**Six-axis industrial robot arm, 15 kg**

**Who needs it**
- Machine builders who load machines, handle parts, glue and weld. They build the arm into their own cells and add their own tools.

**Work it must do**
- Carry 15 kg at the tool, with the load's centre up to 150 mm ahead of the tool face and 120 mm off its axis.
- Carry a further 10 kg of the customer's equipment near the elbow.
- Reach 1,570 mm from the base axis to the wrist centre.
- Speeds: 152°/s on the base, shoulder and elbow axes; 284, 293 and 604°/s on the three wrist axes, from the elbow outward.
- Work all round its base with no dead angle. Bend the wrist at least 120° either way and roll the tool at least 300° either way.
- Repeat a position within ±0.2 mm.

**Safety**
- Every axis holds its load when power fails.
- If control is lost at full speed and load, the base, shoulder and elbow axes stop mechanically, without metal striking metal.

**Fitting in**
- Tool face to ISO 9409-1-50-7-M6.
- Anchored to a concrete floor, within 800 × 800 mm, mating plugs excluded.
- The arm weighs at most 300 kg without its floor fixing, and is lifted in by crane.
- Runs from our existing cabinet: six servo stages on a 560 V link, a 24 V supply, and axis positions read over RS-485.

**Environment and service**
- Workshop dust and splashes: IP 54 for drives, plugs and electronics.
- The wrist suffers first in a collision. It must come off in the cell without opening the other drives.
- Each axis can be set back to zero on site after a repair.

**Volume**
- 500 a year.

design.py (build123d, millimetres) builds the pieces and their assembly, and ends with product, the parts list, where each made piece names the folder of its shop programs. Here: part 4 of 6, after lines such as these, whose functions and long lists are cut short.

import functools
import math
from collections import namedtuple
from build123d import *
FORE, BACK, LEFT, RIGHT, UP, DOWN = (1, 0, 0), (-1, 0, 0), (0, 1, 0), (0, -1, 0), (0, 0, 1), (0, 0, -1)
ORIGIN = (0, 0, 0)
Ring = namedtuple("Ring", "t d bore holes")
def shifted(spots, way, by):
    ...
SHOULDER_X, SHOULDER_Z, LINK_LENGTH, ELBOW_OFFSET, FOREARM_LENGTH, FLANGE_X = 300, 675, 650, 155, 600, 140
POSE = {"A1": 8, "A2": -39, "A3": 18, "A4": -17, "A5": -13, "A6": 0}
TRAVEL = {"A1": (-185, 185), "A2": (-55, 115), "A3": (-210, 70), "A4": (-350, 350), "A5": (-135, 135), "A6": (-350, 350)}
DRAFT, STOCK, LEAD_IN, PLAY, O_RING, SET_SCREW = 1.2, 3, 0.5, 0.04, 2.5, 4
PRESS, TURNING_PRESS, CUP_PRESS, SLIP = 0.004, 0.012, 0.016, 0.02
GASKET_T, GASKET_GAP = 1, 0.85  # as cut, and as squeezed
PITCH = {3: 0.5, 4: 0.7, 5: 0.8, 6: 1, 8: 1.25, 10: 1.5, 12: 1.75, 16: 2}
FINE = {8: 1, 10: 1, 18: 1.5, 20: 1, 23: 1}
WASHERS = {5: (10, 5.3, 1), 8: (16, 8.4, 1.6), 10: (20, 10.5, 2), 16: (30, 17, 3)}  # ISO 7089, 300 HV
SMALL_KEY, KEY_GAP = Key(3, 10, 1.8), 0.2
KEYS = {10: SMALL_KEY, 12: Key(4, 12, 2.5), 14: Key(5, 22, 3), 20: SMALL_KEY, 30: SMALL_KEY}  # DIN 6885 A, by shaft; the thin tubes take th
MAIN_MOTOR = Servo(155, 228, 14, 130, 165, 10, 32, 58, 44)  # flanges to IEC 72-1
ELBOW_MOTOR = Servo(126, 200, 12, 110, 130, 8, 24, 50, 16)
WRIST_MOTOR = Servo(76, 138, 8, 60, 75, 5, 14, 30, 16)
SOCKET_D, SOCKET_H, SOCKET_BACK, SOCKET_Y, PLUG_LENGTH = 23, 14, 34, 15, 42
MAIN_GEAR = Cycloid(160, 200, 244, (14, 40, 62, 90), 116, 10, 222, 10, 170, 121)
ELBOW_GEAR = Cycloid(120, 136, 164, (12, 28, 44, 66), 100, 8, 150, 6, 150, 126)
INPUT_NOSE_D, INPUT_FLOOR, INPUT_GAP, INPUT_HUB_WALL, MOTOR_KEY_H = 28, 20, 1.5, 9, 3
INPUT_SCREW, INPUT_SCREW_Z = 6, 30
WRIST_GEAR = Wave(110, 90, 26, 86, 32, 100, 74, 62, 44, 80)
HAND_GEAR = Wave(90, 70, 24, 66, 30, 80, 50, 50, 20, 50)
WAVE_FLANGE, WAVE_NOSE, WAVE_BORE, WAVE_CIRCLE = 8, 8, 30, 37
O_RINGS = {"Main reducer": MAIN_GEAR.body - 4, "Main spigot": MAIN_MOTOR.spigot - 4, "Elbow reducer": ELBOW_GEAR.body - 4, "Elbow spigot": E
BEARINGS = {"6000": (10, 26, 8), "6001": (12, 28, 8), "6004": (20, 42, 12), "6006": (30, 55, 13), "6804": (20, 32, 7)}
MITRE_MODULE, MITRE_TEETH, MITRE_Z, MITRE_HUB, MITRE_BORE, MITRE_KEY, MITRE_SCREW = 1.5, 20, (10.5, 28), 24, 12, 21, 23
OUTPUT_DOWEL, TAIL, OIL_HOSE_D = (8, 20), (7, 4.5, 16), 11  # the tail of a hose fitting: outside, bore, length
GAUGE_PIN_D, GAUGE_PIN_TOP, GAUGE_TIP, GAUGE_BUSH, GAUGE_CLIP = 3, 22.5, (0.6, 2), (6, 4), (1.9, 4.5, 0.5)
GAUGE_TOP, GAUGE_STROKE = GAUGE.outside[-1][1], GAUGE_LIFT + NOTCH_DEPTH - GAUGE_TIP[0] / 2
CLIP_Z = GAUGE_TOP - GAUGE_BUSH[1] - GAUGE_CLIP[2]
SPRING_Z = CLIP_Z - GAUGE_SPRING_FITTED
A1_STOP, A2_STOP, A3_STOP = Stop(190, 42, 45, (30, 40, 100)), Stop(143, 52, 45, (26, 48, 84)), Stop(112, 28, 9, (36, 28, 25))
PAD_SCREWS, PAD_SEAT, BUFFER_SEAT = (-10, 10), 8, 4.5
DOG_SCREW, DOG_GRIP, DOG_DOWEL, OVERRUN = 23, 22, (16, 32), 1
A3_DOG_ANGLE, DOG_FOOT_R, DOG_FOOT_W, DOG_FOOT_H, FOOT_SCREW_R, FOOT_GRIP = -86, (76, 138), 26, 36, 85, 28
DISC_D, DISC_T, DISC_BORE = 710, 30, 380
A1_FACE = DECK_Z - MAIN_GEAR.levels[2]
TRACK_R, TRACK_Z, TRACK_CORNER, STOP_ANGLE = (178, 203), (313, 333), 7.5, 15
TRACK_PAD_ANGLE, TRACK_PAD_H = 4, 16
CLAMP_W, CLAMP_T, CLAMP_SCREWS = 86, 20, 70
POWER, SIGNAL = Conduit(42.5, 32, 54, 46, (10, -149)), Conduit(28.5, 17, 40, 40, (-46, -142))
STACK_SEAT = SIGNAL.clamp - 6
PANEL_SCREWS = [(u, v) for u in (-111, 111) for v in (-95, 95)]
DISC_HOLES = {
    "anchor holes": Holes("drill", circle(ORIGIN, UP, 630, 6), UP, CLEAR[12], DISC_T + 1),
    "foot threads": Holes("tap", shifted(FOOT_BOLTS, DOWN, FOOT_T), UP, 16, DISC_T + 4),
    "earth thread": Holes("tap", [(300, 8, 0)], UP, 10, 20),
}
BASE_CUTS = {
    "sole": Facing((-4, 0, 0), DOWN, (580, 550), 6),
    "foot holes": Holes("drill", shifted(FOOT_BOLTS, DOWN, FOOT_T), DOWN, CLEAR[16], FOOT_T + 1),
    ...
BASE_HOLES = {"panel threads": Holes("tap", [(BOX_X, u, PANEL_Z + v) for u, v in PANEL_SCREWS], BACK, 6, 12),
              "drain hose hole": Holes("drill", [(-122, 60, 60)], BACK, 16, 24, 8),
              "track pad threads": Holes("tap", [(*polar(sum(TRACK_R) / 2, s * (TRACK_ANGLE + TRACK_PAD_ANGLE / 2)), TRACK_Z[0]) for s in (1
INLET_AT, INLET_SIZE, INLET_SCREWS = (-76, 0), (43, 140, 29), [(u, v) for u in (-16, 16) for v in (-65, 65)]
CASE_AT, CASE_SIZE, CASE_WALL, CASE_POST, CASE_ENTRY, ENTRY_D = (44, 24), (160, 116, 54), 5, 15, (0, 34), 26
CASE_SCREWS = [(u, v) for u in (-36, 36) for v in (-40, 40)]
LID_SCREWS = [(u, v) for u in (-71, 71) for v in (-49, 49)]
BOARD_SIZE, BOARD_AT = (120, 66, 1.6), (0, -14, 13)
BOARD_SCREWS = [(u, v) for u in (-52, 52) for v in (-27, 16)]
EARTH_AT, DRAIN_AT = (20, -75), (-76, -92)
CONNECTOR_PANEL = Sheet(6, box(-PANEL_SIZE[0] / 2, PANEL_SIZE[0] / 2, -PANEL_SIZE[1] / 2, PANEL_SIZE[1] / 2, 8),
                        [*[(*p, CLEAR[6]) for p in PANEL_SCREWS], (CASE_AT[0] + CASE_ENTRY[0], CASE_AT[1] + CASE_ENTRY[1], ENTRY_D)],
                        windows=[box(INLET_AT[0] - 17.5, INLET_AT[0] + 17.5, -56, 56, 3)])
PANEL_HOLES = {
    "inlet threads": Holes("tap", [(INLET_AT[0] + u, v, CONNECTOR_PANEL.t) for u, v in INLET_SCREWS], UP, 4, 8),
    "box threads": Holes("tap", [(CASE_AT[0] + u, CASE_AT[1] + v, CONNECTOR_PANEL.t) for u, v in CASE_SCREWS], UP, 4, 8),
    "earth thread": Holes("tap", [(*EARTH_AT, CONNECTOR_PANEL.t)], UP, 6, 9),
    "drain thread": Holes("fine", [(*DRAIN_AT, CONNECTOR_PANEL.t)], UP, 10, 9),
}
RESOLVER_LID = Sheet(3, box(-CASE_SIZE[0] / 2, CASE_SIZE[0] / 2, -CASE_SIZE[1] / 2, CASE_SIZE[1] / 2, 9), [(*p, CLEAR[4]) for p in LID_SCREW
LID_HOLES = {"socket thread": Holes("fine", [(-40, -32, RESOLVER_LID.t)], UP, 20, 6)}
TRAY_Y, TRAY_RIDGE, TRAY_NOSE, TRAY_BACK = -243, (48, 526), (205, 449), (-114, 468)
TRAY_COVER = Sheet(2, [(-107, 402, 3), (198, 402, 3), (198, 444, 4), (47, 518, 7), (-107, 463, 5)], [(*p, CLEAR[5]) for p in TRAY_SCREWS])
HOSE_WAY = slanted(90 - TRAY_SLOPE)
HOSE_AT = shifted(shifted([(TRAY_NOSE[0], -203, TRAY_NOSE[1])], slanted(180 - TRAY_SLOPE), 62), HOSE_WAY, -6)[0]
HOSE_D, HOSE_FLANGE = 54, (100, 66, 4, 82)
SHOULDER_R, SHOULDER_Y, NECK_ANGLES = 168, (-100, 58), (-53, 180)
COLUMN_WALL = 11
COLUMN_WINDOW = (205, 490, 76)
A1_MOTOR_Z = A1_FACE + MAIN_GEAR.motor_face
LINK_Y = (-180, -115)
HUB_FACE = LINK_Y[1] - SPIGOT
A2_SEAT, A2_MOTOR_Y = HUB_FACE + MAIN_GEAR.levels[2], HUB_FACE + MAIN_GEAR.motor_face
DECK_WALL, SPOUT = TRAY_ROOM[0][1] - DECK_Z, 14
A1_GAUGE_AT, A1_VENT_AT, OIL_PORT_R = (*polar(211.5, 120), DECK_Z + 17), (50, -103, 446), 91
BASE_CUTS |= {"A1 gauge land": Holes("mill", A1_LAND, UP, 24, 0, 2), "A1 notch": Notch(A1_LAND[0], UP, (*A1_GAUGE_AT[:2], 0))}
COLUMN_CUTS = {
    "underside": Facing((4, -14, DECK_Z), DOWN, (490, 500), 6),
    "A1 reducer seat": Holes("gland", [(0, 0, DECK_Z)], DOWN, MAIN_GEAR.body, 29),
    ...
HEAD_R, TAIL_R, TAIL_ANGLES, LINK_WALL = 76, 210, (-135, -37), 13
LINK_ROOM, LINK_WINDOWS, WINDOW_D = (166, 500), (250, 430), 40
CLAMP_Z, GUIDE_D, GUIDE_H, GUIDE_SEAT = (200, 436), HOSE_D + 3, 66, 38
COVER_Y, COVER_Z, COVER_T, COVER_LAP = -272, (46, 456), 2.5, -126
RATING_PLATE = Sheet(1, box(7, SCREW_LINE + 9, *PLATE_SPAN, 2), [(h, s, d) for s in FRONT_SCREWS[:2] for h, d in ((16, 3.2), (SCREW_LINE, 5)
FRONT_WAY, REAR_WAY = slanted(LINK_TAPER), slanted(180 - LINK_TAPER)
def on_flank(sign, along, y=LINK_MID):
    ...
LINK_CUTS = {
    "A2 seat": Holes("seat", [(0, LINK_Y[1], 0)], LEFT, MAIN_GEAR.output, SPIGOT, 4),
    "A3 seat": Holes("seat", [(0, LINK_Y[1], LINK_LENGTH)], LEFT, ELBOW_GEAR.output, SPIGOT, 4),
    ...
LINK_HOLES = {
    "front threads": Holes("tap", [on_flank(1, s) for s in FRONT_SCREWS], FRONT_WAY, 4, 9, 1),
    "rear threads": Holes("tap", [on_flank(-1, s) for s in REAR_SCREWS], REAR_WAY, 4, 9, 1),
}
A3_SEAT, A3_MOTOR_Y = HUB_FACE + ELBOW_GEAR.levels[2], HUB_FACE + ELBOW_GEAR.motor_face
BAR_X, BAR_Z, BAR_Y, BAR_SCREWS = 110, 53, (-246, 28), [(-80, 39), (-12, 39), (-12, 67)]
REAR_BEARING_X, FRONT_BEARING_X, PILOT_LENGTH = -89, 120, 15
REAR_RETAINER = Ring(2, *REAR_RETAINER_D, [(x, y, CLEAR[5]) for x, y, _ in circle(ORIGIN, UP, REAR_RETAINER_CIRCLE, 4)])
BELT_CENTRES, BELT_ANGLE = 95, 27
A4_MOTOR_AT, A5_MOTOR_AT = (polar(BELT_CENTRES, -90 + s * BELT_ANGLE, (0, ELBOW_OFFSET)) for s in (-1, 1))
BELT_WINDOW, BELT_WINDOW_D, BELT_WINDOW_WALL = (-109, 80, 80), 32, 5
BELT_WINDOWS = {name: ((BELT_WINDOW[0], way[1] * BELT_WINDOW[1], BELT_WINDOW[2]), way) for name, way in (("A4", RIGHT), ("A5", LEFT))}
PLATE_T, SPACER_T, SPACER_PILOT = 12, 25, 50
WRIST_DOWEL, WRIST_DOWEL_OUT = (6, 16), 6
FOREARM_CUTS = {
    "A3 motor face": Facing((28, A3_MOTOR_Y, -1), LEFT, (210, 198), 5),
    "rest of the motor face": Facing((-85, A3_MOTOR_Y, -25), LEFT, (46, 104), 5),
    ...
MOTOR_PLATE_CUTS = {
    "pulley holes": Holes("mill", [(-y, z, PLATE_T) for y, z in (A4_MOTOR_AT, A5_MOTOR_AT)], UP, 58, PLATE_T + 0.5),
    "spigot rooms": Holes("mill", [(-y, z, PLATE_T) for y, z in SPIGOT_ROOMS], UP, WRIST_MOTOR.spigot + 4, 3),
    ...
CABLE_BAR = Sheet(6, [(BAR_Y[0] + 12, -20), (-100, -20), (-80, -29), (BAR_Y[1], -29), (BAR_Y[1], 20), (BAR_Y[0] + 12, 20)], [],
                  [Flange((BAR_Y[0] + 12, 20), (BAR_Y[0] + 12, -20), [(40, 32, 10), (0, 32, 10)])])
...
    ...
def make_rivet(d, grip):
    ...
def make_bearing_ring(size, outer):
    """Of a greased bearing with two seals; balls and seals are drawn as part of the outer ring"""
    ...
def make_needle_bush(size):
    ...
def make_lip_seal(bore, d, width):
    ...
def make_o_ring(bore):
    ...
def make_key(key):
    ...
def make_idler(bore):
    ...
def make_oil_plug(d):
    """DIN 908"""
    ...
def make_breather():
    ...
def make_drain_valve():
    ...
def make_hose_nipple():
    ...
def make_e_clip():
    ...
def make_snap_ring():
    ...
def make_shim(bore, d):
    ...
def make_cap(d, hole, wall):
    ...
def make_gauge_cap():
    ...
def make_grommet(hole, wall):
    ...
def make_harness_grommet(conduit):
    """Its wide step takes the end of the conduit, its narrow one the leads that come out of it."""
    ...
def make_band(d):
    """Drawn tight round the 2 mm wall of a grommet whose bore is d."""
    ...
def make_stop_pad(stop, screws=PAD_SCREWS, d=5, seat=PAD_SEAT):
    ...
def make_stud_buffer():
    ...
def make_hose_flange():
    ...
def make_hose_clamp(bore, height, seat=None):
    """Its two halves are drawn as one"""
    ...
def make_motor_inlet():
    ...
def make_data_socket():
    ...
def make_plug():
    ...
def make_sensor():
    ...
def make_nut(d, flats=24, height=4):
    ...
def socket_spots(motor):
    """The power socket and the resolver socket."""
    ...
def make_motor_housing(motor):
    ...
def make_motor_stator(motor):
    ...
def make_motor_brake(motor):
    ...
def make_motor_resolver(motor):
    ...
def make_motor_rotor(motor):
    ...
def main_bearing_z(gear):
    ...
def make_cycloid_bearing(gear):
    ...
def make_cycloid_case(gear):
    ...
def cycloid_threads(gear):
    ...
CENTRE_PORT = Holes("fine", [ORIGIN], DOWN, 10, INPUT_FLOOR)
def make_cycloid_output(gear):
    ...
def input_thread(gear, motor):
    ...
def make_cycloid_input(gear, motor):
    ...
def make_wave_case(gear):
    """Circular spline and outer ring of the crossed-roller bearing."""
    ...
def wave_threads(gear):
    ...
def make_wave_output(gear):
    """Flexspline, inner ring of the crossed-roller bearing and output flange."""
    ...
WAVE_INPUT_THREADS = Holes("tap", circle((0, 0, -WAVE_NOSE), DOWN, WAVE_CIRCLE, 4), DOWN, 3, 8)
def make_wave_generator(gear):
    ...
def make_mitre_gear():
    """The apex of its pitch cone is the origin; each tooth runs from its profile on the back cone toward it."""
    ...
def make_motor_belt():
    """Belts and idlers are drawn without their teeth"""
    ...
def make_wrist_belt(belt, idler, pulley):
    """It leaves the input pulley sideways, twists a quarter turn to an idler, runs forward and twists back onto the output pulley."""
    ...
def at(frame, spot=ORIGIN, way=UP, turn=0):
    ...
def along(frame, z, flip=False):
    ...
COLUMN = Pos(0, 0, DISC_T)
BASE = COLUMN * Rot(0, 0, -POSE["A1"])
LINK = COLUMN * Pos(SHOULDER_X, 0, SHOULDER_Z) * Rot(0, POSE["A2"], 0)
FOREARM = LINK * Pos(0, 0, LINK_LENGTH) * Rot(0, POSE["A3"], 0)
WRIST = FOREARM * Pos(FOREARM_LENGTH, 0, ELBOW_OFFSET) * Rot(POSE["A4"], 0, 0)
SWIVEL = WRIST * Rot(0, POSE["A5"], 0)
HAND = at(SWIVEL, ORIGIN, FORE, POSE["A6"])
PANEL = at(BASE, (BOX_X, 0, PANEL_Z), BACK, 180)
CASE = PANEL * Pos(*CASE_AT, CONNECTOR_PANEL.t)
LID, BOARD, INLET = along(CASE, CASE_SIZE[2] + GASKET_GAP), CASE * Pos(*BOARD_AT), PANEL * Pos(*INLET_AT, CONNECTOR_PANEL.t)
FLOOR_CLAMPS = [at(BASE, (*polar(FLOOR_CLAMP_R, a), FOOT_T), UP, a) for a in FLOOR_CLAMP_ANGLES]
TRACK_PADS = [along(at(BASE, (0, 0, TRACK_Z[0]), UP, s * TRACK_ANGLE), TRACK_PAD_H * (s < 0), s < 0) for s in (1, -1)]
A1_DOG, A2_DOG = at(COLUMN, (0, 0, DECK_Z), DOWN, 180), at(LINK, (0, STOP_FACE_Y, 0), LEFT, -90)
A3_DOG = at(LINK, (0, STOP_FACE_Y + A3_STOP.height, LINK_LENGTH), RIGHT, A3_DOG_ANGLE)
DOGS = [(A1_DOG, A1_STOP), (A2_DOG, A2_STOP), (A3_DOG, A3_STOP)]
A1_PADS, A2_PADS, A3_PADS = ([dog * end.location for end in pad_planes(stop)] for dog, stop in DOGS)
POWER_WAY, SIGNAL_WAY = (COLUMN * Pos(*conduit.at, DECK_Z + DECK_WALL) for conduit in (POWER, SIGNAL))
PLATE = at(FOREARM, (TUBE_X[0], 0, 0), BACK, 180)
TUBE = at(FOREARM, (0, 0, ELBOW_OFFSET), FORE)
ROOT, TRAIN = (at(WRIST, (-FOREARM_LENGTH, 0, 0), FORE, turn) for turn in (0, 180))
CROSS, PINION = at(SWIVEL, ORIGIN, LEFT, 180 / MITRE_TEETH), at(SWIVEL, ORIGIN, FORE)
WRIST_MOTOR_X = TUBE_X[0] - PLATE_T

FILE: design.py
MOTORS = {
    "A1": (MAIN_MOTOR, at(COLUMN, (0, 0, A1_MOTOR_Z), DOWN, -90)),
    "A2": (MAIN_MOTOR, at(COLUMN, (SHOULDER_X, A2_MOTOR_Y, SHOULDER_Z), RIGHT, -90)),
    "A3": (ELBOW_MOTOR, at(FOREARM, (0, A3_MOTOR_Y, 0), RIGHT, -90)),
    "A4": (WRIST_MOTOR, at(FOREARM, (WRIST_MOTOR_X, *A4_MOTOR_AT), FORE, -90)),
    "A5": (WRIST_MOTOR, at(FOREARM, (WRIST_MOTOR_X, *A5_MOTOR_AT), FORE)),
    "A6": (WRIST_MOTOR, along(TUBE, WRIST_MOTOR_X - SPACER_T)),
}
M1, M2, M3, M4, M5, M6 = (frame for _, frame in MOTORS.values())
G1, G2, G3 = at(COLUMN, (0, 0, A1_FACE)), at(COLUMN, (SHOULDER_X, HUB_FACE, SHOULDER_Z), LEFT), at(FOREARM, (0, HUB_FACE, 0), LEFT)
INPUT_GEARS = {axis: (gear, MOTORS[axis][0], along(MOTORS[axis][1], gear.motor_face, True)) for axis, gear in (("A1", MAIN_GEAR), ("A2", MAIN_GEAR), ("A3", ELBOW_GEAR))}
I1, I2, I3 = (frame for _, _, frame in INPUT_GEARS.values())
DOWEL_SLOTS = [(BASE, BASE_CUTS["A1 dowel slot"]), (LINK, LINK_CUTS["A2 dowel slot"]), (LINK, LINK_CUTS["A3 dowel slot"])]
G4, G5, G6 = along(TUBE, A4_SEAT), at(WRIST, (0, CHEEK_Y[1], 0), LEFT), along(PINION, A6_SEAT)
A4_TUBE_WHEEL = along(TRAIN, REAR_BEARING_X, True)
A5_TUBE_BEARING = along(TRAIN, A5_TUBE.blank.outside[1][1], True)
A5_TUBE_WHEEL = along(A5_TUBE_BEARING, BEARINGS["6804"][2])
A5_BEARING = along(TRAIN, FOREARM_LENGTH + WRIST_BEARING_X)
A6_BEARING = along(TRAIN, A6_WRIST_SHAFT.blank.outside[1][1])
A5_INPUT_WHEEL, A6_INPUT_WHEEL = along(A5_BEARING, BEARINGS["6004"][2]), along(A6_BEARING, BEARINGS["6000"][2])
CROSS_BEARINGS = [along(CROSS, CROSS_SHAFT.blank.outside[1][1], True), along(CROSS, CROSS_SHAFT.blank.outside[3][1])]
A5_OUTPUT_WHEEL, A6_OUTPUT_WHEEL = along(G5, A5_OUTPUT_PULLEY.hub[0][1] - WAVE_NOSE, True), along(CROSS_BEARINGS[0], BEARINGS["6000"][2])
TUBE_BEARINGS = [along(TRAIN, REAR_BEARING_X), along(TRAIN, FRONT_BEARING_X)]
NEEDLE_SEATS = [along(TRAIN, FOREARM_NEEDLE), along(TRAIN, WRIST_NEEDLE, True)]
KEY_SEATS = [frame * key_floor(*keyed_steps(shaft)[0]).location
             for frame, shaft in ((TRAIN, A4_TUBE), (TRAIN, A5_TUBE), (TRAIN, A5_WRIST_SHAFT), (TRAIN, A6_SHAFT), (TRAIN, A6_WRIST_SHAFT), (CROSS, CROSS_SHAFT))]
ECCENTRIC, CARRIER = WRIST * Pos(*A5_IDLER_AT), at(WRIST, (A6_IDLER_AT[0], CARRIER_Y, 0), RIGHT)
WRIST_COVER, SWIVEL_COVER = at(WRIST, (0, CHEEK_Y[0] - GASKET_GAP, 0), RIGHT), at(SWIVEL, (0, SWIVEL_Y[1] + GASKET_GAP, 0), LEFT)
RATING = along(at(LINK, on_flank(1, 0, COVER_Y), FRONT_WAY), COVER_T)
BRACKET = at(FOREARM, (BAR_X + CABLE_BAR.t, SENSOR_Y, BAR_Z), FORE)
SENSOR_SEAT = at(BRACKET, (0, -2 * SENSOR_BRACKET.t, SENSOR_BRACKET.flanges[0].holes[0][1]), LEFT)


def seats(frame, holes, grip=0):
    """A place over each hole, grip above its mouth."""
    return [along(at(frame, spot, holes.way), grip) for spot in holes.spots]


def over(frame, spots, z):
    return [frame * Pos(*spot, z) for spot in spots]


def under(cover):
    return along(cover, -(GASKET_T + GASKET_GAP) / 2)


def on_key(frame, z, shaft_d, length=SET_SCREW):
    return at(frame, (key_top(shaft_d) + length, 0, z), FORE)


def motor_belt_place(pulley, sign):
    middle = WRIST_MOTOR_X + MOTOR_PULLEY_Z + pulley_blank(pulley).outside[-1][1] - PULLEY_FACE / 2
    return along(TUBE, middle) * Rot(0, 0, sign * BELT_ANGLE - 90)


ORANGE, BLACK, DARK, ZINC = "#e4762c paint", "#1b1b1d paint", "blackened steel", "zinc steel"
Screws = namedtuple("Screws", "standard d length places body finish", defaults=[DARK])
# Cap screws are of class 12.9. Keys carry the torque of the hubs; the set screws over them take up the play. These, and the screws in shafts and pulleys, go in with thread lock.
SCREWS = {
    "Anchor bolt": Screws("ISO4017", 12, DISC_T + 4, seats(BASE, DISC_HOLES["anchor holes"], 4), "base", ZINC),
    "Floor earth screw": Screws("ISO4017", 10, 16, seats(BASE, DISC_HOLES["earth thread"]), "base", ZINC),
    "Foot bolt": Screws("ISO4017", 16, 45, seats(BASE, BASE_CUTS["foot lands"], WASHERS[16][2]), "base"),
    "Track pad screw": Screws("ISO7380", 4, 25, seats(BASE, BASE_HOLES["track pad threads"], TRACK_PAD_H), "base", ZINC),
    "Panel screw": Screws("ISO4762", 6, 16, over(PANEL, PANEL_SCREWS, CONNECTOR_PANEL.t), "base"),
    "Base earth screw": Screws("ISO7380", 6, 6, [at(PANEL, (*EARTH_AT, 0), DOWN)], "base", ZINC),
    "Harness clamp screw": Screws("ISO4762", 5, 100, [clamp * Pos(s * CLAMP_SCREWS / 2, 0, POWER.clamp + STACK_SEAT) for clamp in FLOOR_CLAMPS for s in (-1, 1)], "base"),
    "Inlet screw": Screws("ISO4762", 4, 10, over(INLET, INLET_SCREWS, 4), "base", ZINC),
    "Box screw": Screws("ISO4762", 4, 10, over(CASE, CASE_SCREWS, CASE_WALL), "base", ZINC),
    "Board screw": Screws("ISO4762", 3, 8, over(BOARD, BOARD_SCREWS, BOARD_SIZE[2]), "base", ZINC),
    "Lid screw": Screws("ISO4762", 4, 10, over(LID, LID_SCREWS, RESOLVER_LID.t), "base", ZINC),
    "A1 output screw": Screws("ISO4762", 10, 40, seats(BASE, BASE_CUTS["A1 screw lands"], WASHERS[10][2]), "base"),
    "A1 case screw": Screws("ISO4762", 10, 40, seats(COLUMN, COLUMN_CUTS["A1 reducer threads"], MAIN_GEAR.levels[2] - MAIN_GEAR.levels[1]), "column"),
    "A1 motor screw": Screws("ISO4762", 10, 30, seats(COLUMN, COLUMN_CUTS["A1 motor threads"], MAIN_MOTOR.flange), "column"),
    "Dog screw": Screws("ISO4762", 10, 40, seats(COLUMN, COLUMN_CUTS["dog threads"], DOG_GRIP), "column"),
    "Pad screw": Screws("ISO4762", 5, 16, [pad * Pos(x, 0, PAD_SEAT) for pad in A1_PADS for x in PAD_SCREWS], "column"),
    "A2 case screw": Screws("ISO4762", 10, 40, seats(COLUMN, COLUMN_CUTS["A2 reducer threads"], MAIN_GEAR.levels[2] - MAIN_GEAR.levels[1]), "column"),
    "A2 motor screw": Screws("ISO4762", 10, 30, seats(COLUMN, COLUMN_CUTS["A2 motor threads"], MAIN_MOTOR.flange), "column"),
    "Column earth screw": Screws("ISO4762", 6, 10, seats(COLUMN, COLUMN_CUTS["earth thread"]), "column", ZINC),
    "Tray screw": Screws("ISO7380", 5, 10, seats(COLUMN, COLUMN_CUTS["tray threads"], TRAY_COVER.t), "column", ORANGE),
    "Hose flange screw": Screws("ISO7380", 5, 10, seats(COLUMN, COLUMN_CUTS["hose threads"], HOSE_FLANGE[2]), "column", ZINC),
    # Drawn to 40 and 25 kN, the output screws press 185 MPa under their washers, and hold 4100 and 2200 N m by friction.
    "A2 output screw": Screws("ISO4762", 10, 70, seats(LINK, LINK_CUTS["A2 counterbores"], WASHERS[10][2]), "link arm"),
    "A3 output screw": Screws("ISO4762", 8, 65, seats(LINK, LINK_CUTS["A3 counterbores"], WASHERS[8][2]), "link arm", ORANGE),
    "Shoulder dog screw": Screws("ISO4762", 10, 40, seats(LINK, LINK_CUTS["dog threads"], DOG_GRIP), "link arm"),
    "Shoulder pad screw": Screws("ISO4762", 5, 16, [pad * Pos(x, 0, PAD_SEAT) for pad in A2_PADS for x in PAD_SCREWS], "link arm"),
    "Elbow dog screw": Screws("ISO4762", 6, 40, seats(LINK, LINK_CUTS["elbow dog thread"], FOOT_GRIP), "link arm"),
    "Buffer screw": Screws("ISO7380", 4, 10, [along(pad, BUFFER_SEAT) for pad in A3_PADS], "link arm"),
    "Clamp screw": Screws("ISO4762", 5, 45, seats(LINK, LINK_CUTS["clamp threads"], GUIDE_SEAT), "link arm"),
    "Cable cover screw": Screws("ISO7380", 4, 10, [along(p, RATING_PLATE.t * (k < 2)) for k, p in enumerate(seats(LINK, LINK_HOLES["front threads"], COVER_T))]
                                + seats(LINK, LINK_HOLES["rear threads"], COVER_T), "link arm", ORANGE),
    "A3 case screw": Screws("ISO4762", 6, 30, seats(FOREARM, FOREARM_CUTS["A3 reducer threads"], ELBOW_GEAR.levels[2] - ELBOW_GEAR.levels[1]), "forearm"),
    "A3 motor screw": Screws("ISO4762", 8, 25, seats(FOREARM, FOREARM_CUTS["A3 motor threads"], ELBOW_MOTOR.flange), "forearm", ZINC),
    "Guard screw": Screws("ISO7380", 5, 10, seats(FOREARM, FOREARM_CUTS["guard threads"], MOTOR_GUARD.t), "forearm"),
    "Bar screw, thread lock": Screws("ISO7380", 6, 14, seats(FOREARM, FOREARM_CUTS["bar threads"], CABLE_BAR.t), "forearm", ORANGE),
    "Bracket screw": Screws("ISO7380", 4, 8, over(BRACKET, [h[:2] for h in SENSOR_BRACKET.holes], SENSOR_BRACKET.t), "forearm", ZINC),
    "Rear retainer screw, thread lock": Screws("ISO7380", 5, 12, seats(FOREARM, FOREARM_CUTS["retainer threads"], REAR_RETAINER.t), "forearm"),
    "Plate screw": Screws("ISO4762", 4, 16, seats(PLATE, MOTOR_PLATE_CUTS["counterbores"]), "forearm"),
    "Wrist motor screw": Screws("ISO4762", 5, 16, seats(PLATE, MOTOR_PLATE_CUTS["motor threads"], WRIST_MOTOR.flange)[:8], "forearm"),
    "A6 motor screw": Screws("ISO4762", 5, 45, seats(PLATE, MOTOR_PLATE_CUTS["motor threads"], WRIST_MOTOR.flange + SPACER_T)[8:], "forearm"),
    "Wrist screw": Screws("ISO4762", 6, 25, seats(FOREARM, FOREARM_CUTS["wrist threads"], A4_HOUSING.outside[1][1] - SPLIT), "forearm", ORANGE),
    "A4 case screw": Screws("ISO4762", 4, 16, seats(TUBE, A4_HOUSING_HOLES["gear threads"], WAVE_FLANGE), "forearm"),
    "Sleeve screw": Screws("ISO4762", 3, 12, [along(p, -6, True) for p in seats(TRAIN, SLEEVE_HOLES["screw holes"])], "A4 shaft"),
    "A4 output screw": Screws("ISO4762", 4, 16, seats(ROOT, A4_RING_HOLES["counterbores"]), "wrist"),
    "Root screw": Screws("ISO4762", 5, 20, seats(ROOT, A4_RING_HOLES["wrist threads"], WRIST_FLANGE_T), "wrist", ORANGE),
    "Wrist retainer screw, thread lock": Screws("ISO7380", 4, 10, seats(WRIST, WRIST_CUTS["retainer threads"], WRIST_RETAINER.t), "wrist"),
    "A5 idler bolt": Screws("ISO4762", IDLER_PIN, 120, seats(WRIST, WRIST_CUTS["upper bolt land"]), "wrist", ORANGE),
    "Carrier screw": Screws("ISO4762", 5, 20, seats(WRIST, WRIST_CUTS["carrier threads"], CARRIER_T + WASHERS[5][2]), "wrist"),
    "A5 input flange screw": Screws("ISO7380", 3, 6, seats(A5_INPUT_WHEEL, A5_INPUT_HOLES["flange threads"], PULLEY_FLANGE), "A5 shaft"),
    "A6 input flange screw": Screws("ISO7380", 3, 6, seats(A6_INPUT_WHEEL, A6_INPUT_HOLES["flange threads"], PULLEY_FLANGE), "A6 shaft"),
    "A5 output flange screw": Screws("ISO7380", 3, 6, seats(A5_OUTPUT_WHEEL, OUTPUT_PULLEY_HOLES["flange threads"], PULLEY_FLANGE), "A5 input"),
    "Cross shaft screw": Screws("ISO7380", 4, 10, [along(A6_OUTPUT_WHEEL, pulley_length(A6_OUTPUT_PULLEY) + PULLEY_FLANGE)], "cross shaft"),
    "A5 case screw": Screws("ISO4762", 4, 16, seats(WRIST, WRIST_CUTS["A5 gear threads"], WAVE_FLANGE), "wrist"),
    "Wrist cover screw": Screws("ISO4762", 4, 16, seats(WRIST_COVER, WRIST_COVER_CUTS["counterbores"]), "wrist", ORANGE),
    "Pulley screw": Screws("ISO4762", 3, 16, seats(A5_OUTPUT_WHEEL, OUTPUT_PULLEY_HOLES["counterbores"]), "A5 input"),
    "A5 output screw": Screws("ISO4762", 4, 16, [along(p, -8, True) for p in seats(SWIVEL, SWIVEL_CUTS["A5 holes"])], "swivel"),
    "Pinion retainer screw, thread lock": Screws("ISO7380", 4, 10, seats(SWIVEL, SWIVEL_CUTS["retainer threads"], PINION_RETAINER.t), "swivel"),
    "A6 case screw": Screws("ISO4762", 4, 16, seats(SWIVEL, SWIVEL_CUTS["A6 gear threads"], WAVE_FLANGE), "swivel"),
    "Swivel cover screw": Screws("ISO4762", 4, 16, over(SWIVEL_COVER, SWIVEL_SCREWS, SWIVEL_COVER_T), "swivel", ORANGE),
    "A6 output screw": Screws("ISO4762", 4, 25, seats(HAND, TOOL_FLANGE_HOLES["counterbores"]), "flange"),
    "Tool screw": Screws("ISO4762", 6, 8, seats(HAND, TOOL_FLANGE_HOLES["tool threads"])[1::4], "flange", ZINC),
    "Eccentric set screw": Screws("ISO4026", 4, SET_SCREW, seats(ECCENTRIC, IDLER_SLEEVE_HOLES["set screw threads"], SET_SCREW + (IDLER_PIN - ECCENTRIC_D) / 2 - THROW[1]), "wrist"),
    **{f"{axis} motor set screw": Screws("ISO4026", INPUT_SCREW, INPUT_HUB_WALL - MOTOR_KEY_H, seats(frame, input_thread(gear, motor)), f"{axis} rotor")
       for axis, (gear, motor, frame) in INPUT_GEARS.items()},
    "A4 motor set screw": Screws("ISO4026", 4, SET_SCREW, [on_key(M4, MOTOR_PULLEY_Z + A4_MOTOR_PULLEY.set_screw, 14)], "A4 rotor"),
    "A5 motor set screw": Screws("ISO4026", 4, SET_SCREW, [on_key(M5, MOTOR_PULLEY_Z + A5_MOTOR_PULLEY.set_screw, 14)], "A5 rotor"),
    "A4 tube set screw": Screws("ISO4026", 4, SET_SCREW, [on_key(A4_TUBE_WHEEL, A4_TUBE_PULLEY.set_screw, 30)], "A4 shaft"),
    "A5 tube set screw": Screws("ISO4026", 4, SET_SCREW, [on_key(A5_TUBE_WHEEL, A5_TUBE_PULLEY.set_screw, 20)], "A5 shaft"),
    "A5 input set screw": Screws("ISO4026", 4, SET_SCREW, [on_key(A5_INPUT_WHEEL, A5_INPUT_PULLEY.set_screw, 20)], "A5 shaft"),
    "Coupling set screw": Screws("ISO4026", 4, 6, [on_key(TRAIN, z, step_at(COUPLING.inside, z), 6) for z in COUPLING_SCREWS], "A6 shaft"),
    "A6 input set screw": Screws("ISO4026", 4, SET_SCREW, [on_key(A6_INPUT_WHEEL, A6_INPUT_PULLEY.set_screw, 10)], "A6 shaft"),
    "Cross gear set screw": Screws("ISO4026", 4, SET_SCREW, [on_key(CROSS, MITRE_SCREW, MITRE_BORE)], "cross shaft"),
    "Pinion set screw": Screws("ISO4026", 4, SET_SCREW, [on_key(PINION, MITRE_SCREW, MITRE_BORE)], "A6 input"),
}
GAUGE_SEATS = [*seats(COLUMN, COLUMN_CUTS["A1 gauge thread"]), *seats(COLUMN, COLUMN_CUTS["A2 gauge thread"]), *seats(FOREARM, FOREARM_CUTS["A3 gauge thread"]),
               at(WRIST, (WRIST_X + WRIST_FLANGE_T, *A4_GAUGE_AT), FORE), *seats(WRIST, WRIST_CUTS["A5 gauge thread"]), *seats(SWIVEL, SWIVEL_CUTS["A6 gauge thread"])]
# A1 to A3 run in oil, the wrist gears in grease. A2 and A3 each have a plug to fill and vent, and one to drain.
# A1 is filled to its magnetic plug; it breathes through a hose to the tray's roof, and drains through one to the connector panel.
OIL_SEATS = [*seats(COLUMN, COLUMN_CUTS["A2 oil holes"]), at(LINK, (0, HUB_FACE, 0), RIGHT), *seats(FOREARM, FOREARM_CUTS["oil holes"]), *seats(SWIVEL, SWIVEL_CUTS["oil hole"])]
NIPPLES = [at(BASE, (0, 0, A1_FACE), DOWN), at(COLUMN, A1_VENT_AT, RIGHT)]
BREATHER, DRAIN = seats(COLUMN, COLUMN_CUTS["breather thread"]) + seats(PANEL, PANEL_HOLES["drain thread"])
POWER_SOCKETS, RESOLVER_SOCKETS = ([at(frame, socket_spots(motor)[k], FORE) for motor, frame in MOTORS.values()] for k in (0, 1))
BUFFER_SEATS = [at(WRIST, spot, way) for spot, way in A5_BUFFERS.values()]


def each(places, piece):
    return [place * piece for place in places]


def screws(name):
    return each(SCREWS[name].places, make_screw(*SCREWS[name][:3]))


def idlers(spot, shoulder, bore):
    return each([along(WRIST * Pos(*spot), s * shoulder, s < 0) for s in (1, -1)], make_idler(bore))


if __name__ == "__main__":
    assembly = Compound(children=[
        BASE * make_floor_disc(),  # Floor disc-1
        *each(seats(BASE, DISC_HOLES["anchor holes"]), make_ring(44, 13.5, 4)),  # Anchor washer
        BASE * make_base(),  # Base-1
        *each(seats(BASE, BASE_CUTS["foot lands"]), make_washer(16)),  # Foot washer
        *each(seats(BASE, BASE_CUTS["A1 screw lands"]), make_washer(10)),  # A1 output washer
        along(BASE, TRACK_Z[0]) * make_sliding_stop(),  # Sliding stop-1
        *each(TRACK_PADS, make_track_pad()),  # Track pad
        FLOOR_CLAMPS[0] * make_hose_clamp(POWER.bundle, POWER.clamp),  # Harness clamp-1
        FLOOR_CLAMPS[1] * make_hose_clamp(POWER.d, POWER.clamp),  # Conduit clamp-1
        along(FLOOR_CLAMPS[0], POWER.clamp) * make_hose_clamp(SIGNAL.bundle, SIGNAL.clamp, STACK_SEAT),  # Signal harness clamp-1
        along(FLOOR_CLAMPS[1], POWER.clamp) * make_hose_clamp(SIGNAL.d, SIGNAL.clamp, STACK_SEAT),  # Signal conduit clamp-1
        DRAIN * make_drain_valve(),  # Drain valve-1
        *each(NIPPLES, make_hose_nipple()),  # Hose nipple
        *each([along(at(frame, cut.at, cut.way), 1) for frame, cut in DOWEL_SLOTS], make_dowel(*OUTPUT_DOWEL)),  # Output dowel
        PANEL * make_connector_panel(),  # Connector panel-1
        INLET * make_motor_inlet(),  # Motor connector-1
        CASE * make_resolver_box(),  # Resolver box-1
        BOARD * make_resolver_board(),  # Resolver board-1
        CASE * Pos(*CASE_ENTRY, CASE_WALL) * make_grommet(ENTRY_D, CASE_WALL + CONNECTOR_PANEL.t),  # Entry grommet-1
        under(LID) * make_lid_gasket(),  # Lid gasket-1
        LID * make_resolver_lid(),  # Resolver lid-1
        *each(seats(LID, LID_HOLES["socket thread"]), make_data_socket()),  # Data socket
        *each([along(p, -RESOLVER_LID.t, True) for p in seats(LID, LID_HOLES["socket thread"])], make_nut(20)),  # Socket nut

        COLUMN * make_column(),  # Column-1
        A1_DOG * make_stop_dog(),  # Stop dog-1
        A2_DOG * make_shoulder_dog(),  # Shoulder dog-1
        *each([dog * Pos(stop.r, 0, -DOG_DOWEL[1] / 2) for dog, stop in DOGS[:2]], make_dowel(*DOG_DOWEL)),  # Dog dowel
        *each(A1_PADS, make_stop_pad(A1_STOP)),  # Stop pad
        *each(A2_PADS, make_stop_pad(A2_STOP)),  # Shoulder pad
        at(COLUMN, (0, TRAY_Y, 0), RIGHT) * make_tray_cover(),  # Tray cover-1
        at(COLUMN, HOSE_AT, HOSE_WAY) * make_hose_flange(),  # Hose flange-1
        POWER_WAY * make_harness_grommet(POWER),  # Harness grommet-1
        along(POWER_WAY, 4) * make_band(POWER.d),  # Conduit band-1
        along(POWER_WAY, SPOUT + 5) * make_band(POWER.bundle),  # Harness band-1
        SIGNAL_WAY * make_harness_grommet(SIGNAL),  # Signal harness grommet-1
        along(SIGNAL_WAY, 4) * make_band(SIGNAL.d),  # Signal conduit band-1
        along(SIGNAL_WAY, SPOUT + 5) * make_band(SIGNAL.bundle),  # Signal harness band-1
        at(COLUMN, (COLUMN_WINDOW[0], SHOULDER_Y[1], COLUMN_WINDOW[1]), LEFT) * make_grommet(COLUMN_WINDOW[2], COLUMN_WALL),  # Window grommet-1
        BREATHER * make_breather(),  # Breather-1
        *each(seats(COLUMN, COLUMN_CUTS["A1 oil hole"]), make_oil_plug(18)),  # Magnetic oil plug
        *each(OIL_SEATS, make_oil_plug(10)),  # Oil plug
        *each(GAUGE_SEATS, make_gauge_cartridge()),  # Gauge cartridge
        *each(GAUGE_SEATS[:2] + GAUGE_SEATS[3:5], make_gauge_pin()),  # Gauge pin
        *each(GAUGE_SEATS[2::3], make_long_gauge_pin()),  # Long gauge pin
        *each([along(seat, GAUGE_TOP) for seat in GAUGE_SEATS], make_gauge_cap()),  # Gauge cap
        *each([along(seat, CLIP_Z) for seat in GAUGE_SEATS], make_e_clip()),  # Gauge clip
        *each([along(seat, SPRING_Z) for seat in GAUGE_SEATS], make_gauge_spring()),  # Gauge spring
        *each([along(seat, GAUGE_TOP, True) for seat in GAUGE_SEATS], flat_ring(Ring(GAUGE_BUSH[1], GAUGE_BUSH[0] + SLIP, GAUGE_PIN_D + PLAY, []))),  # Gauge bush
        *each([G1, G2], make_cycloid_case(MAIN_GEAR)),  # Main reducer case
        *each([along(g, z) for g in (G1, G2) for z in main_bearing_z(MAIN_GEAR)], make_cycloid_bearing(MAIN_GEAR)),  # Main reducer bearing
        *each([along(BASE, A1_FACE), at(LINK, (0, HUB_FACE, 0), LEFT)], make_cycloid_output(MAIN_GEAR)),  # Main reducer output
        *each([I1, I2], make_cycloid_input(MAIN_GEAR, MAIN_MOTOR)),  # Main reducer input gear
        *each([along(g, MAIN_GEAR.levels[2] + 4) for g in (G1, G2)], make_o_ring(O_RINGS["Main reducer"])),  # Main reducer O-ring
        *each([M1, M2], make_motor_housing(MAIN_MOTOR)),  # Main motor housing
        *each([M1, M2], make_motor_stator(MAIN_MOTOR)),  # Main motor stator
        *each([M1, M2], make_motor_rotor(MAIN_MOTOR)),  # Main motor rotor
        *each([M1, M2], make_motor_brake(MAIN_MOTOR)),  # Main motor brake
        *each([M1, M2], make_motor_resolver(MAIN_MOTOR)),  # Main motor resolver
        *each([along(m, 3.5) for m in (M1, M2)], make_o_ring(O_RINGS["Main spigot"])),  # Main spigot O-ring
        LINK * make_link_arm(),  # Link arm-1
        A3_DOG * make_elbow_dog(),  # Elbow dog-1
        *each(A3_PADS, make_stop_pad(A3_STOP, [0], 4, BUFFER_SEAT)),  # Buffer
        *each(seats(LINK, LINK_CUTS["A2 counterbores"]), make_washer(10)),  # A2 output washer
        *each(seats(LINK, LINK_CUTS["A3 counterbores"]), make_washer(8)),  # A3 output washer
        *each(seats(LINK, LINK_CUTS["core holes"]), make_cap(WINDOW_D + 5, WINDOW_D, LINK_WALL)),  # Core cap
        *each([at(LINK, (0, LINK_Y[0], z), RIGHT) for z in CLAMP_Z], make_hose_clamp(GUIDE_D, GUIDE_H, GUIDE_SEAT)),  # Hose guide
        at(LINK, (0, COVER_Y, 0), LEFT, 180) * make_cable_cover(),  # Cable cover-1
        RATING * make_rating_plate(),  # Rating plate-1
        *each(over(RATING, [h[:2] for h in RATING_PLATE.holes[::2]], RATING_PLATE.t), make_rivet(3, COVER_T + RATING_PLATE.t)),  # Rivet
        FOREARM * make_forearm(),  # Forearm-1
        G3 * make_cycloid_case(ELBOW_GEAR),  # Elbow reducer case-1
        *each([along(G3, z) for z in main_bearing_z(ELBOW_GEAR)], make_cycloid_bearing(ELBOW_GEAR)),  # Elbow reducer bearing
        at(LINK, (0, HUB_FACE, LINK_LENGTH), LEFT) * make_cycloid_output(ELBOW_GEAR),  # Elbow reducer output-1
        I3 * make_cycloid_input(ELBOW_GEAR, ELBOW_MOTOR),  # Elbow reducer input gear-1
        along(G3, ELBOW_GEAR.levels[2] + 4) * make_o_ring(O_RINGS["Elbow reducer"]),  # Elbow reducer O-ring-1
        M3 * make_motor_housing(ELBOW_MOTOR),  # Elbow motor housing-1
        M3 * make_motor_stator(ELBOW_MOTOR),  # Elbow motor stator-1
        M3 * make_motor_rotor(ELBOW_MOTOR),  # Elbow motor rotor-1
        M3 * make_motor_brake(ELBOW_MOTOR),  # Elbow motor brake-1
        M3 * make_motor_resolver(ELBOW_MOTOR),  # Elbow motor resolver-1
        along(M3, 3.5) * make_o_ring(O_RINGS["Elbow spigot"]),  # Elbow spigot O-ring-1
        at(FOREARM, (0, A3_MOTOR_Y, 0), LEFT) * make_motor_guard(),  # Motor guard-1
        at(FOREARM, (BAR_X + CABLE_BAR.t, 0, BAR_Z), BACK) * make_cable_bar(),  # Cable bar-1
        BRACKET * make_sensor_bracket(),  # Sensor bracket-1
        SENSOR_SEAT * make_sensor(),  # Proximity sensor-1
        along(SENSOR_SEAT, SENSOR_BRACKET.t) * make_nut(SENSOR[0]),  # Sensor nut-1
        PLATE * make_motor_plate(),  # Motor plate-1
        *each(seats(FOREARM, FOREARM_CUTS["dowel holes"], -7), make_dowel(5, 16)),  # Dowel
        PLATE * Pos(0, ELBOW_OFFSET, PLATE_T) * make_motor_spacer(),  # Motor spacer-1
        *each([M4, M5, M6], make_motor_housing(WRIST_MOTOR)),  # Wrist motor housing
        *each([M4, M5, M6], make_motor_stator(WRIST_MOTOR)),  # Wrist motor stator
        *each([M4, M5, along(TRAIN, WRIST_MOTOR_X - SPACER_T)], make_motor_rotor(WRIST_MOTOR)),  # Wrist motor rotor
        *each([M4, M5, M6], make_motor_brake(WRIST_MOTOR)),  # Wrist motor brake
        *each([M4, M5, M6], make_motor_resolver(WRIST_MOTOR)),  # Wrist motor resolver
        *each(POWER_SOCKETS, make_plug()),  # Power plug
        *each(RESOLVER_SOCKETS, make_plug()),  # Signal plug
        along(M4, MOTOR_PULLEY_Z) * make_a4_motor_pulley(),  # A4 motor pulley-1
        along(M5, MOTOR_PULLEY_Z) * make_a5_motor_pulley(),  # A5 motor pulley-1
        *each([motor_belt_place(A4_MOTOR_PULLEY, -1), motor_belt_place(A5_MOTOR_PULLEY, 1)], make_motor_belt()),  # Motor belt
        A4_TUBE_WHEEL * make_a4_tube_pulley(),  # A4 tube pulley-1
        A5_TUBE_WHEEL * make_a5_tube_pulley(),  # A5 tube pulley-1
        TRAIN * make_coupling(),  # Coupling-1
        TRAIN * make_a4_tube(),  # A4 tube-1
        TRAIN * make_a5_tube(),  # A5 tube-1
        TRAIN * make_a6_shaft(),  # A6 shaft-1
        *each(KEY_SEATS, make_key(SMALL_KEY)),  # Pulley key
        along(TUBE, REAR_BEARING_X, True) * make_rear_retainer(),  # Rear retainer-1
        *each([at(FOREARM, *window) for window in BELT_WINDOWS.values()], make_cap(BELT_WINDOW_D + 5, BELT_WINDOW_D, BELT_WINDOW_WALL + 1)),  # Window cap
        *each(TUBE_BEARINGS, make_bearing_ring("6006", True)),  # Tube bearing outer
        *each(TUBE_BEARINGS, make_bearing_ring("6006", False)),  # Tube bearing inner
        A5_TUBE_BEARING * make_bearing_ring("6804", True),  # Pulley bearing outer-1
        A5_TUBE_BEARING * make_bearing_ring("6804", False),  # Pulley bearing inner-1
        along(A4_TUBE_WHEEL, SNAP_RING_Z) * make_snap_ring(),  # Snap ring-1
        *each(NEEDLE_SEATS, make_needle_bush("HK2010")),  # Large needle bearing
        *each(NEEDLE_SEATS, make_needle_bush("HK1010")),  # Small needle bearing
        *each(seats(FOREARM, FOREARM_CUTS["wrist dowel hole"], WRIST_DOWEL_OUT - WRIST_DOWEL[1]), make_dowel(*WRIST_DOWEL)),  # Wrist dowel
        TUBE * make_a4_housing(),  # A4 housing-1
        *each([G4, G5], make_wave_case(WRIST_GEAR)),  # Wrist gear case
        *each([along(ROOT, A4_SEAT), at(SWIVEL, (0, CHEEK_Y[1], 0), LEFT)], make_wave_output(WRIST_GEAR)),  # Wrist gear flexspline
        *each([along(TRAIN, A4_SEAT), G5], make_wave_generator(WRIST_GEAR)),  # Wrist gear wave generator
        TRAIN * make_a4_sleeve(),  # A4 sleeve-1
        along(TUBE, A4_HOUSING.inside[2][1]) * make_lip_seal(*A4_SEAL),  # A4 seal-1
        ROOT * make_a4_ring(),  # A4 ring-1
        WRIST * make_wrist_body(),  # Wrist body-1
        TRAIN * make_a5_wrist_shaft(),  # A5 wrist shaft-1
        TRAIN * make_a6_wrist_shaft(),  # A6 wrist shaft-1
        A5_BEARING * make_bearing_ring("6004", True),  # Wrist bearing outer-1
        A5_BEARING * make_bearing_ring("6004", False),  # Wrist bearing inner-1
        *each([A6_BEARING, *CROSS_BEARINGS], make_bearing_ring("6000", True)),  # Shaft bearing outer
        *each([A6_BEARING, *CROSS_BEARINGS], make_bearing_ring("6000", False)),  # Shaft bearing inner
        A5_INPUT_WHEEL * make_a5_input_pulley(),  # A5 input pulley-1
        A6_INPUT_WHEEL * make_a6_input_pulley(),  # A6 input pulley-1
        A5_OUTPUT_WHEEL * make_a5_output_pulley(),  # A5 output pulley-1
        A6_OUTPUT_WHEEL * make_a6_output_pulley(),  # A6 output pulley-1
        *each([along(A5_INPUT_WHEEL, pulley_length(A5_INPUT_PULLEY)), along(A5_OUTPUT_WHEEL, pulley_length(A5_OUTPUT_PULLEY))], make_large_pulley_flange()),  # Large pulley flange
        *each([along(A6_INPUT_WHEEL, pulley_length(A6_INPUT_PULLEY)), along(A6_OUTPUT_WHEEL, pulley_length(A6_OUTPUT_PULLEY))], make_small_pulley_flange()),  # Small pulley flange
        at(WRIST, (WRIST_BEARING_X, 0, 0), BACK) * make_wrist_retainer(),  # Wrist retainer-1
        *each(seats(WRIST, WRIST_CUTS["lower bolt land"]), make_nut(IDLER_PIN, 10, 5.2)),  # A5 idler nut
        WRIST * Pos(*A6_IDLER_AT, -IDLER_PIN_LENGTH / 2) * make_dowel(IDLER_PIN, IDLER_PIN_LENGTH),  # A6 idler pin-1
        ECCENTRIC * make_idler_sleeve(),  # Idler sleeve-1
        CARRIER * make_idler_carrier(),  # Idler carrier-1
        *each(seats(WRIST, WRIST_CUTS["carrier threads"], CARRIER_T), make_washer(5)),  # Carrier washer
        *idlers(A5_IDLER_AT, A5_IDLER_Z, A5_IDLER_BORE),  # A5 idler
        *idlers(A6_IDLER_AT, A6_IDLER_Z, IDLER_PIN),  # A6 idler
        WRIST * make_wrist_belt(A5_BELT, A5_IDLER_AT, A5_INPUT_PULLEY),  # A5 belt-1
        WRIST * make_wrist_belt(A6_BELT, A6_IDLER_AT, A6_INPUT_PULLEY),  # A6 belt-1
        under(WRIST_COVER) * make_wrist_gasket(),  # Wrist gasket-1
        WRIST_COVER * make_wrist_cover(),  # Wrist cover-1
        seats(WRIST_COVER, WRIST_COVER_CUTS["plug face"])[0] * make_cap(SIGHT_PLUG[1] + 4, SIGHT_PLUG[1] - 4, 5),  # Sight cap-1
        *each(BUFFER_SEATS, make_stud_buffer()),  # Wrist buffer
        SWIVEL * make_swivel_housing(),  # Swivel housing-1
        under(SWIVEL_COVER) * make_swivel_gasket(),  # Swivel gasket-1
        SWIVEL_COVER * make_swivel_cover(),  # Swivel cover-1
        CROSS * make_cross_shaft(),  # Cross shaft-1
        *each([CROSS, PINION], make_mitre_gear()),  # Bevel gear
        *each([frame * key_floor(MITRE_BORE, MITRE_KEY).location for frame in (CROSS, PINION)], make_key(KEYS[MITRE_BORE])),  # Gear key
        *each([along(frame, MITRE_Z[1]) for frame in (CROSS, PINION)], make_shim(*GEAR_SHIM)),  # Gear shim
        along(CROSS_BEARINGS[1], BEARINGS["6000"][2]) * make_shim(*BEARING_SHIM),  # Bearing shim-1
        along(PINION, PINION_BEARING_X) * make_pinion_retainer(),  # Pinion retainer-1
        CROSS * make_cross_spacer(),  # Cross spacer-1
        PINION * make_pinion_spacer(),  # Pinion spacer-1
        along(PINION, PINION_BEARING_X, True) * make_bearing_ring("6001", True),  # Pinion bearing outer-1
        along(PINION, PINION_BEARING_X, True) * make_bearing_ring("6001", False),  # Pinion bearing inner-1
        G6 * make_wave_case(HAND_GEAR),  # Hand gear case-1
        along(HAND, A6_SEAT) * make_wave_output(HAND_GEAR),  # Hand gear flexspline-1
        G6 * make_wave_generator(HAND_GEAR),  # Hand gear wave generator-1
        along(PINION, HAND_SEAL[3]) * make_lip_seal(*HAND_SEAL[:3]),  # A6 seal-1
        HAND * make_tool_flange(),  # Tool flange-1
        along(HAND, A6_FACE + 1) * make_o_ring(O_RINGS["Flange"]),  # Flange O-ring-1
        *screws("Anchor bolt"),  # Anchor bolt
        *screws("Floor earth screw"),  # Floor earth screw
        *screws("Foot bolt"),  # Foot bolt
        *screws("Track pad screw"),  # Track pad screw
        *screws("Panel screw"),  # Panel screw
        *screws("Base earth screw"),  # Base earth screw
        *screws("Harness clamp screw"),  # Harness clamp screw
        *screws("Inlet screw"),  # Inlet screw
        *screws("Box screw"),  # Box screw
        *screws("Board screw"),  # Board screw
        *screws("Lid screw"),  # Lid screw
        *screws("A1 output screw"),  # A1 output screw
        *screws("A1 case screw"),  # A1 case screw
        *screws("A1 motor screw"),  # A1 motor screw
        *screws("Dog screw"),  # Dog screw
        *screws("Pad screw"),  # Pad screw
        *screws("A2 case screw"),  # A2 case screw
        *screws("A2 motor screw"),  # A2 motor screw
        *screws("Column earth screw"),  # Column earth screw
        *screws("Tray screw"),  # Tray screw
        *screws("Hose flange screw"),  # Hose flange screw
        *screws("A2 output screw"),  # A2 output screw
        *screws("A3 output screw"),  # A3 output screw
        *screws("Shoulder dog screw"),  # Shoulder dog screw
        *screws("Shoulder pad screw"),  # Shoulder pad screw
        *screws("Elbow dog screw"),  # Elbow dog screw
        *screws("Buffer screw"),  # Buffer screw
        *screws("Clamp screw"),  # Clamp screw
        *screws("Cable cover screw"),  # Cable cover screw
        *screws("A3 case screw"),  # A3 case screw
        *screws("A3 motor screw"),  # A3 motor screw
        *screws("Guard screw"),  # Guard screw
        *screws("Bar screw, thread lock"),  # Bar screw, thread lock
        *screws("Bracket screw"),  # Bracket screw
        *screws("Rear retainer screw, thread lock"),  # Rear retainer screw, thread lock
        *screws("Plate screw"),  # Plate screw
        *screws("Wrist motor screw"),  # Wrist motor screw
        *screws("A6 motor screw"),  # A6 motor screw
        *screws("Wrist screw"),  # Wrist screw
        *screws("A4 case screw"),  # A4 case screw
        *screws("Sleeve screw"),  # Sleeve screw
        *screws("A4 output screw"),  # A4 output screw
        *screws("Root screw"),  # Root screw
        *screws("Wrist retainer screw, thread lock"),  # Wrist retainer screw, thread lock
        *screws("A5 case screw"),  # A5 case screw
        *screws("Wrist cover screw"),  # Wrist cover screw
        *screws("Pulley screw"),  # Pulley screw
        *screws("A5 output screw"),  # A5 output screw
        *screws("A6 case screw"),  # A6 case screw
        *screws("Swivel cover screw"),  # Swivel cover screw
        *screws("A6 output screw"),  # A6 output screw
        *screws("Tool screw"),  # Tool screw
        *screws("A5 idler bolt"),  # A5 idler bolt
        *screws("Pinion retainer screw, thread lock"),  # Pinion retainer screw, thread lock
        *screws("Carrier screw"),  # Carrier screw
        *screws("A5 input flange screw"),  # A5 input flange screw
        *screws("A6 input flange screw"),  # A6 input flange screw
        *screws("A5 output flange screw"),  # A5 output flange screw
        *screws("Cross shaft screw"),  # Cross shaft screw
        *screws("Eccentric set screw"),  # Eccentric set screw
        *screws("A1 motor set screw"),  # A1 motor set screw
        *screws("A2 motor set screw"),  # A2 motor set screw
        *screws("A3 motor set screw"),  # A3 motor set screw
        *screws("A4 motor set screw"),  # A4 motor set screw
        *screws("A5 motor set screw"),  # A5 motor set screw
        *screws("A4 tube set screw"),  # A4 tube set screw
        *screws("A5 tube set screw"),  # A5 tube set screw
        *screws("A5 input set screw"),  # A5 input set screw
        *screws("Coupling set screw"),  # Coupling set screw
        *screws("A6 input set screw"),  # A6 input set screw
        *screws("Cross gear set screw"),  # Cross gear set screw
        *screws("Pinion set screw"),  # Pinion set screw
    ])

    # ============================================================ the product
    def point(frame, spot=ORIGIN):
        return [round(v, 4) for v in (frame * Pos(*spot)).position]

    def heading(frame, way=UP):
        return [round(v, 7) for v in ((frame * Pos(*way)).position - frame.position).normalized()]

    def many(name, last, first=1):
        return [f"{name}-{k}" for k in range(first, last + 1)]

    def made(material, finish, *names):
        return {name: {"folder": name.lower().replace(" ", "_"), "material": material, "finish": finish, **({"threads": THREADS[name]} if name in THREADS else {})} for name in names}

    def bought(what, finish, material, grams=None, threads=None):
        return {"bought": what, "finish": finish, "material": material, **({"grams": grams} if grams else {}), **({"threads": threads} if threads else {})}

    def tapped(holes):
        pitch = (FINE if holes.kind == "fine" else PITCH)[holes.d]
        return [{"male": False, "d": holes.d, "pitch": pitch, "from": p, "to": q} for p, q in zip(holes.spots, shifted(holes.spots, holes.way, -holes.depth))]

    def stud(d, pitch, length, male=True):
        return [{"male": male, "d": d, "pitch": pitch, "from": ORIGIN, "to": [0, 0, -length]}]

    def motor_pieces(name, motor, what, grams):
        sockets = [{"male": True, "d": SOCKET_D, "pitch": 1, "from": p, "to": shifted([p], BACK, 10)[0]} for p in socket_spots(motor)]
        parts = [("housing", BLACK, "aluminium", sockets), ("stator", "copper", "steel", None), ("rotor", "steel", "steel", None), ("brake", DARK, "steel", None), ("resolver", ZINC, "steel", None)]
        return {f"{name} motor {part}": bought(what, finish, material, g, threads) for (part, finish, material, threads), g in zip(parts, grams)}

    def cycloid_pieces(name, gear, motor, what, grams):
        parts = [("case", None), ("bearing", None), ("output", tapped(cycloid_threads(gear)) + tapped(CENTRE_PORT) * (gear is MAIN_GEAR)), ("input gear", tapped(input_thread(gear, motor)))]
        return {f"{name} reducer {part}": bought(what, ORANGE if part in ("case", "output") else "steel", "steel", g, threads) for (part, threads), g in zip(parts, grams)}

    def wave_pieces(name, gear, what, grams):
        parts = [("case", None), ("flexspline", tapped(wave_threads(gear))), ("wave generator", tapped(WAVE_INPUT_THREADS) if gear is WRIST_GEAR else None)]
        return {f"{name} gear {part}": bought(what, ORANGE if part == "case" else "steel", "steel", g, threads) for (part, threads), g in zip(parts, grams)}

    def fixed_motor(name, k):
        return [f"{name} motor {part}-{k}" for part in ("housing", "stator", "brake", "resolver")]

    def whole_motor(name, k):
        return [*fixed_motor(name, k), f"{name} motor rotor-{k}"]

    def fixed_cycloid(name, k):
        return [f"{name} reducer case-{k}", *many(f"{name} reducer bearing", 2 * k, 2 * k - 1)]

    def whole_wave(name, k):
        return [f"{name} gear {part}-{k}" for part in ("case", "flexspline", "wave generator")]

    def bearing(name, k=1):
        return [f"{name} bearing outer-{k}", f"{name} bearing inner-{k}"]

    def hinge(name, on, moves, frame, way=UP, spot=ORIGIN):
        travel = {"range": [end - POSE[name] for end in TRAVEL[name]]} if name in TRAVEL else {}
        return {"name": name, "type": "hinge", "on": on, "moves": moves, "at": point(frame, spot), "axis": heading(frame, way), **travel}

    def put(copies, frame=None, way=UP, travel=60):
        copies = [copies] if isinstance(copies, str) else copies
        return {"put": copies, "from": heading(frame, way), "travel": travel} if frame else {"put": copies}

    def thread_in(copies, frame, *moves):
        """What leaves its place by several straight moves."""
        return {"put": copies, "path": [[v * length for v in heading(frame, way)] for way, length in moves]}

    def fit(name, places, travel, first=1):
        """Copies that come in along their own axes; those that are parallel go in one step."""
        steps = {}
        for k, place in enumerate(places, first):
            steps.setdefault(tuple(round(v, 3) for v in heading(place)), put([], place, UP, travel))["put"].append(f"{name}-{k}")
        return list(steps.values())

    def screw_in(*names):
        return [step for name in names for step in fit(name, SCREWS[name].places, SCREWS[name].length + 3)]

    def screw_in_from_side(name, frame):
        """Screws that are brought in sideways, under what overhangs them."""
        steps = []
        for k, place in enumerate(SCREWS[name].places, 1):
            x, y, _ = (frame.inverse() * place).position
            steps.append(thread_in([f"{name}-{k}"], frame, (UP, SCREWS[name].length + 2), ((x, y, 0), 150)))
        return steps

    def slip_on(*belts):
        """Endless belts go slack over the open ends of their pulleys, and are tensioned afterward."""
        return [{"put": [belt], "in_place": "threaded"} for belt in belts]

    def bench(name, steps, frame, way, travel):
        """Built aside, then put on as one."""
        return [{"group": name, "steps": steps}, put(f"@{name}", frame, way, travel)]

    def fit_cycloid(axis, name, k, frame):
        unit = [*fixed_cycloid(name, k), f"{name} reducer output-{k}"]
        steps = [put(unit), put(f"Output dowel-{axis[1]}", frame, DOWN), put(f"{name} reducer O-ring-{k}", frame, UP, 120)]
        return [*bench(f"{axis} reducer", steps, frame, DOWN, 170), *screw_in(f"{axis} case screw")]

    def fit_motor(axis, name, k):
        frame = MOTORS[axis][1]
        steps = [put(whole_motor(name, k)), put(f"{name} spigot O-ring-{k}", frame, UP, 70), put(f"{name} reducer input gear-{k}", frame), *screw_in(f"{axis} motor set screw")]
        return [*bench(f"{axis} motor", steps, frame, DOWN, 160), *screw_in(f"{axis} motor screw")]

    def fit_belt_motor(axis, k):
        frame = MOTORS[axis][1]
        return bench(f"{axis} motor", [put(whole_motor("Wrist", k)), put(f"{axis} motor pulley-1", frame), *screw_in(f"{axis} motor set screw")], frame, DOWN, 60)
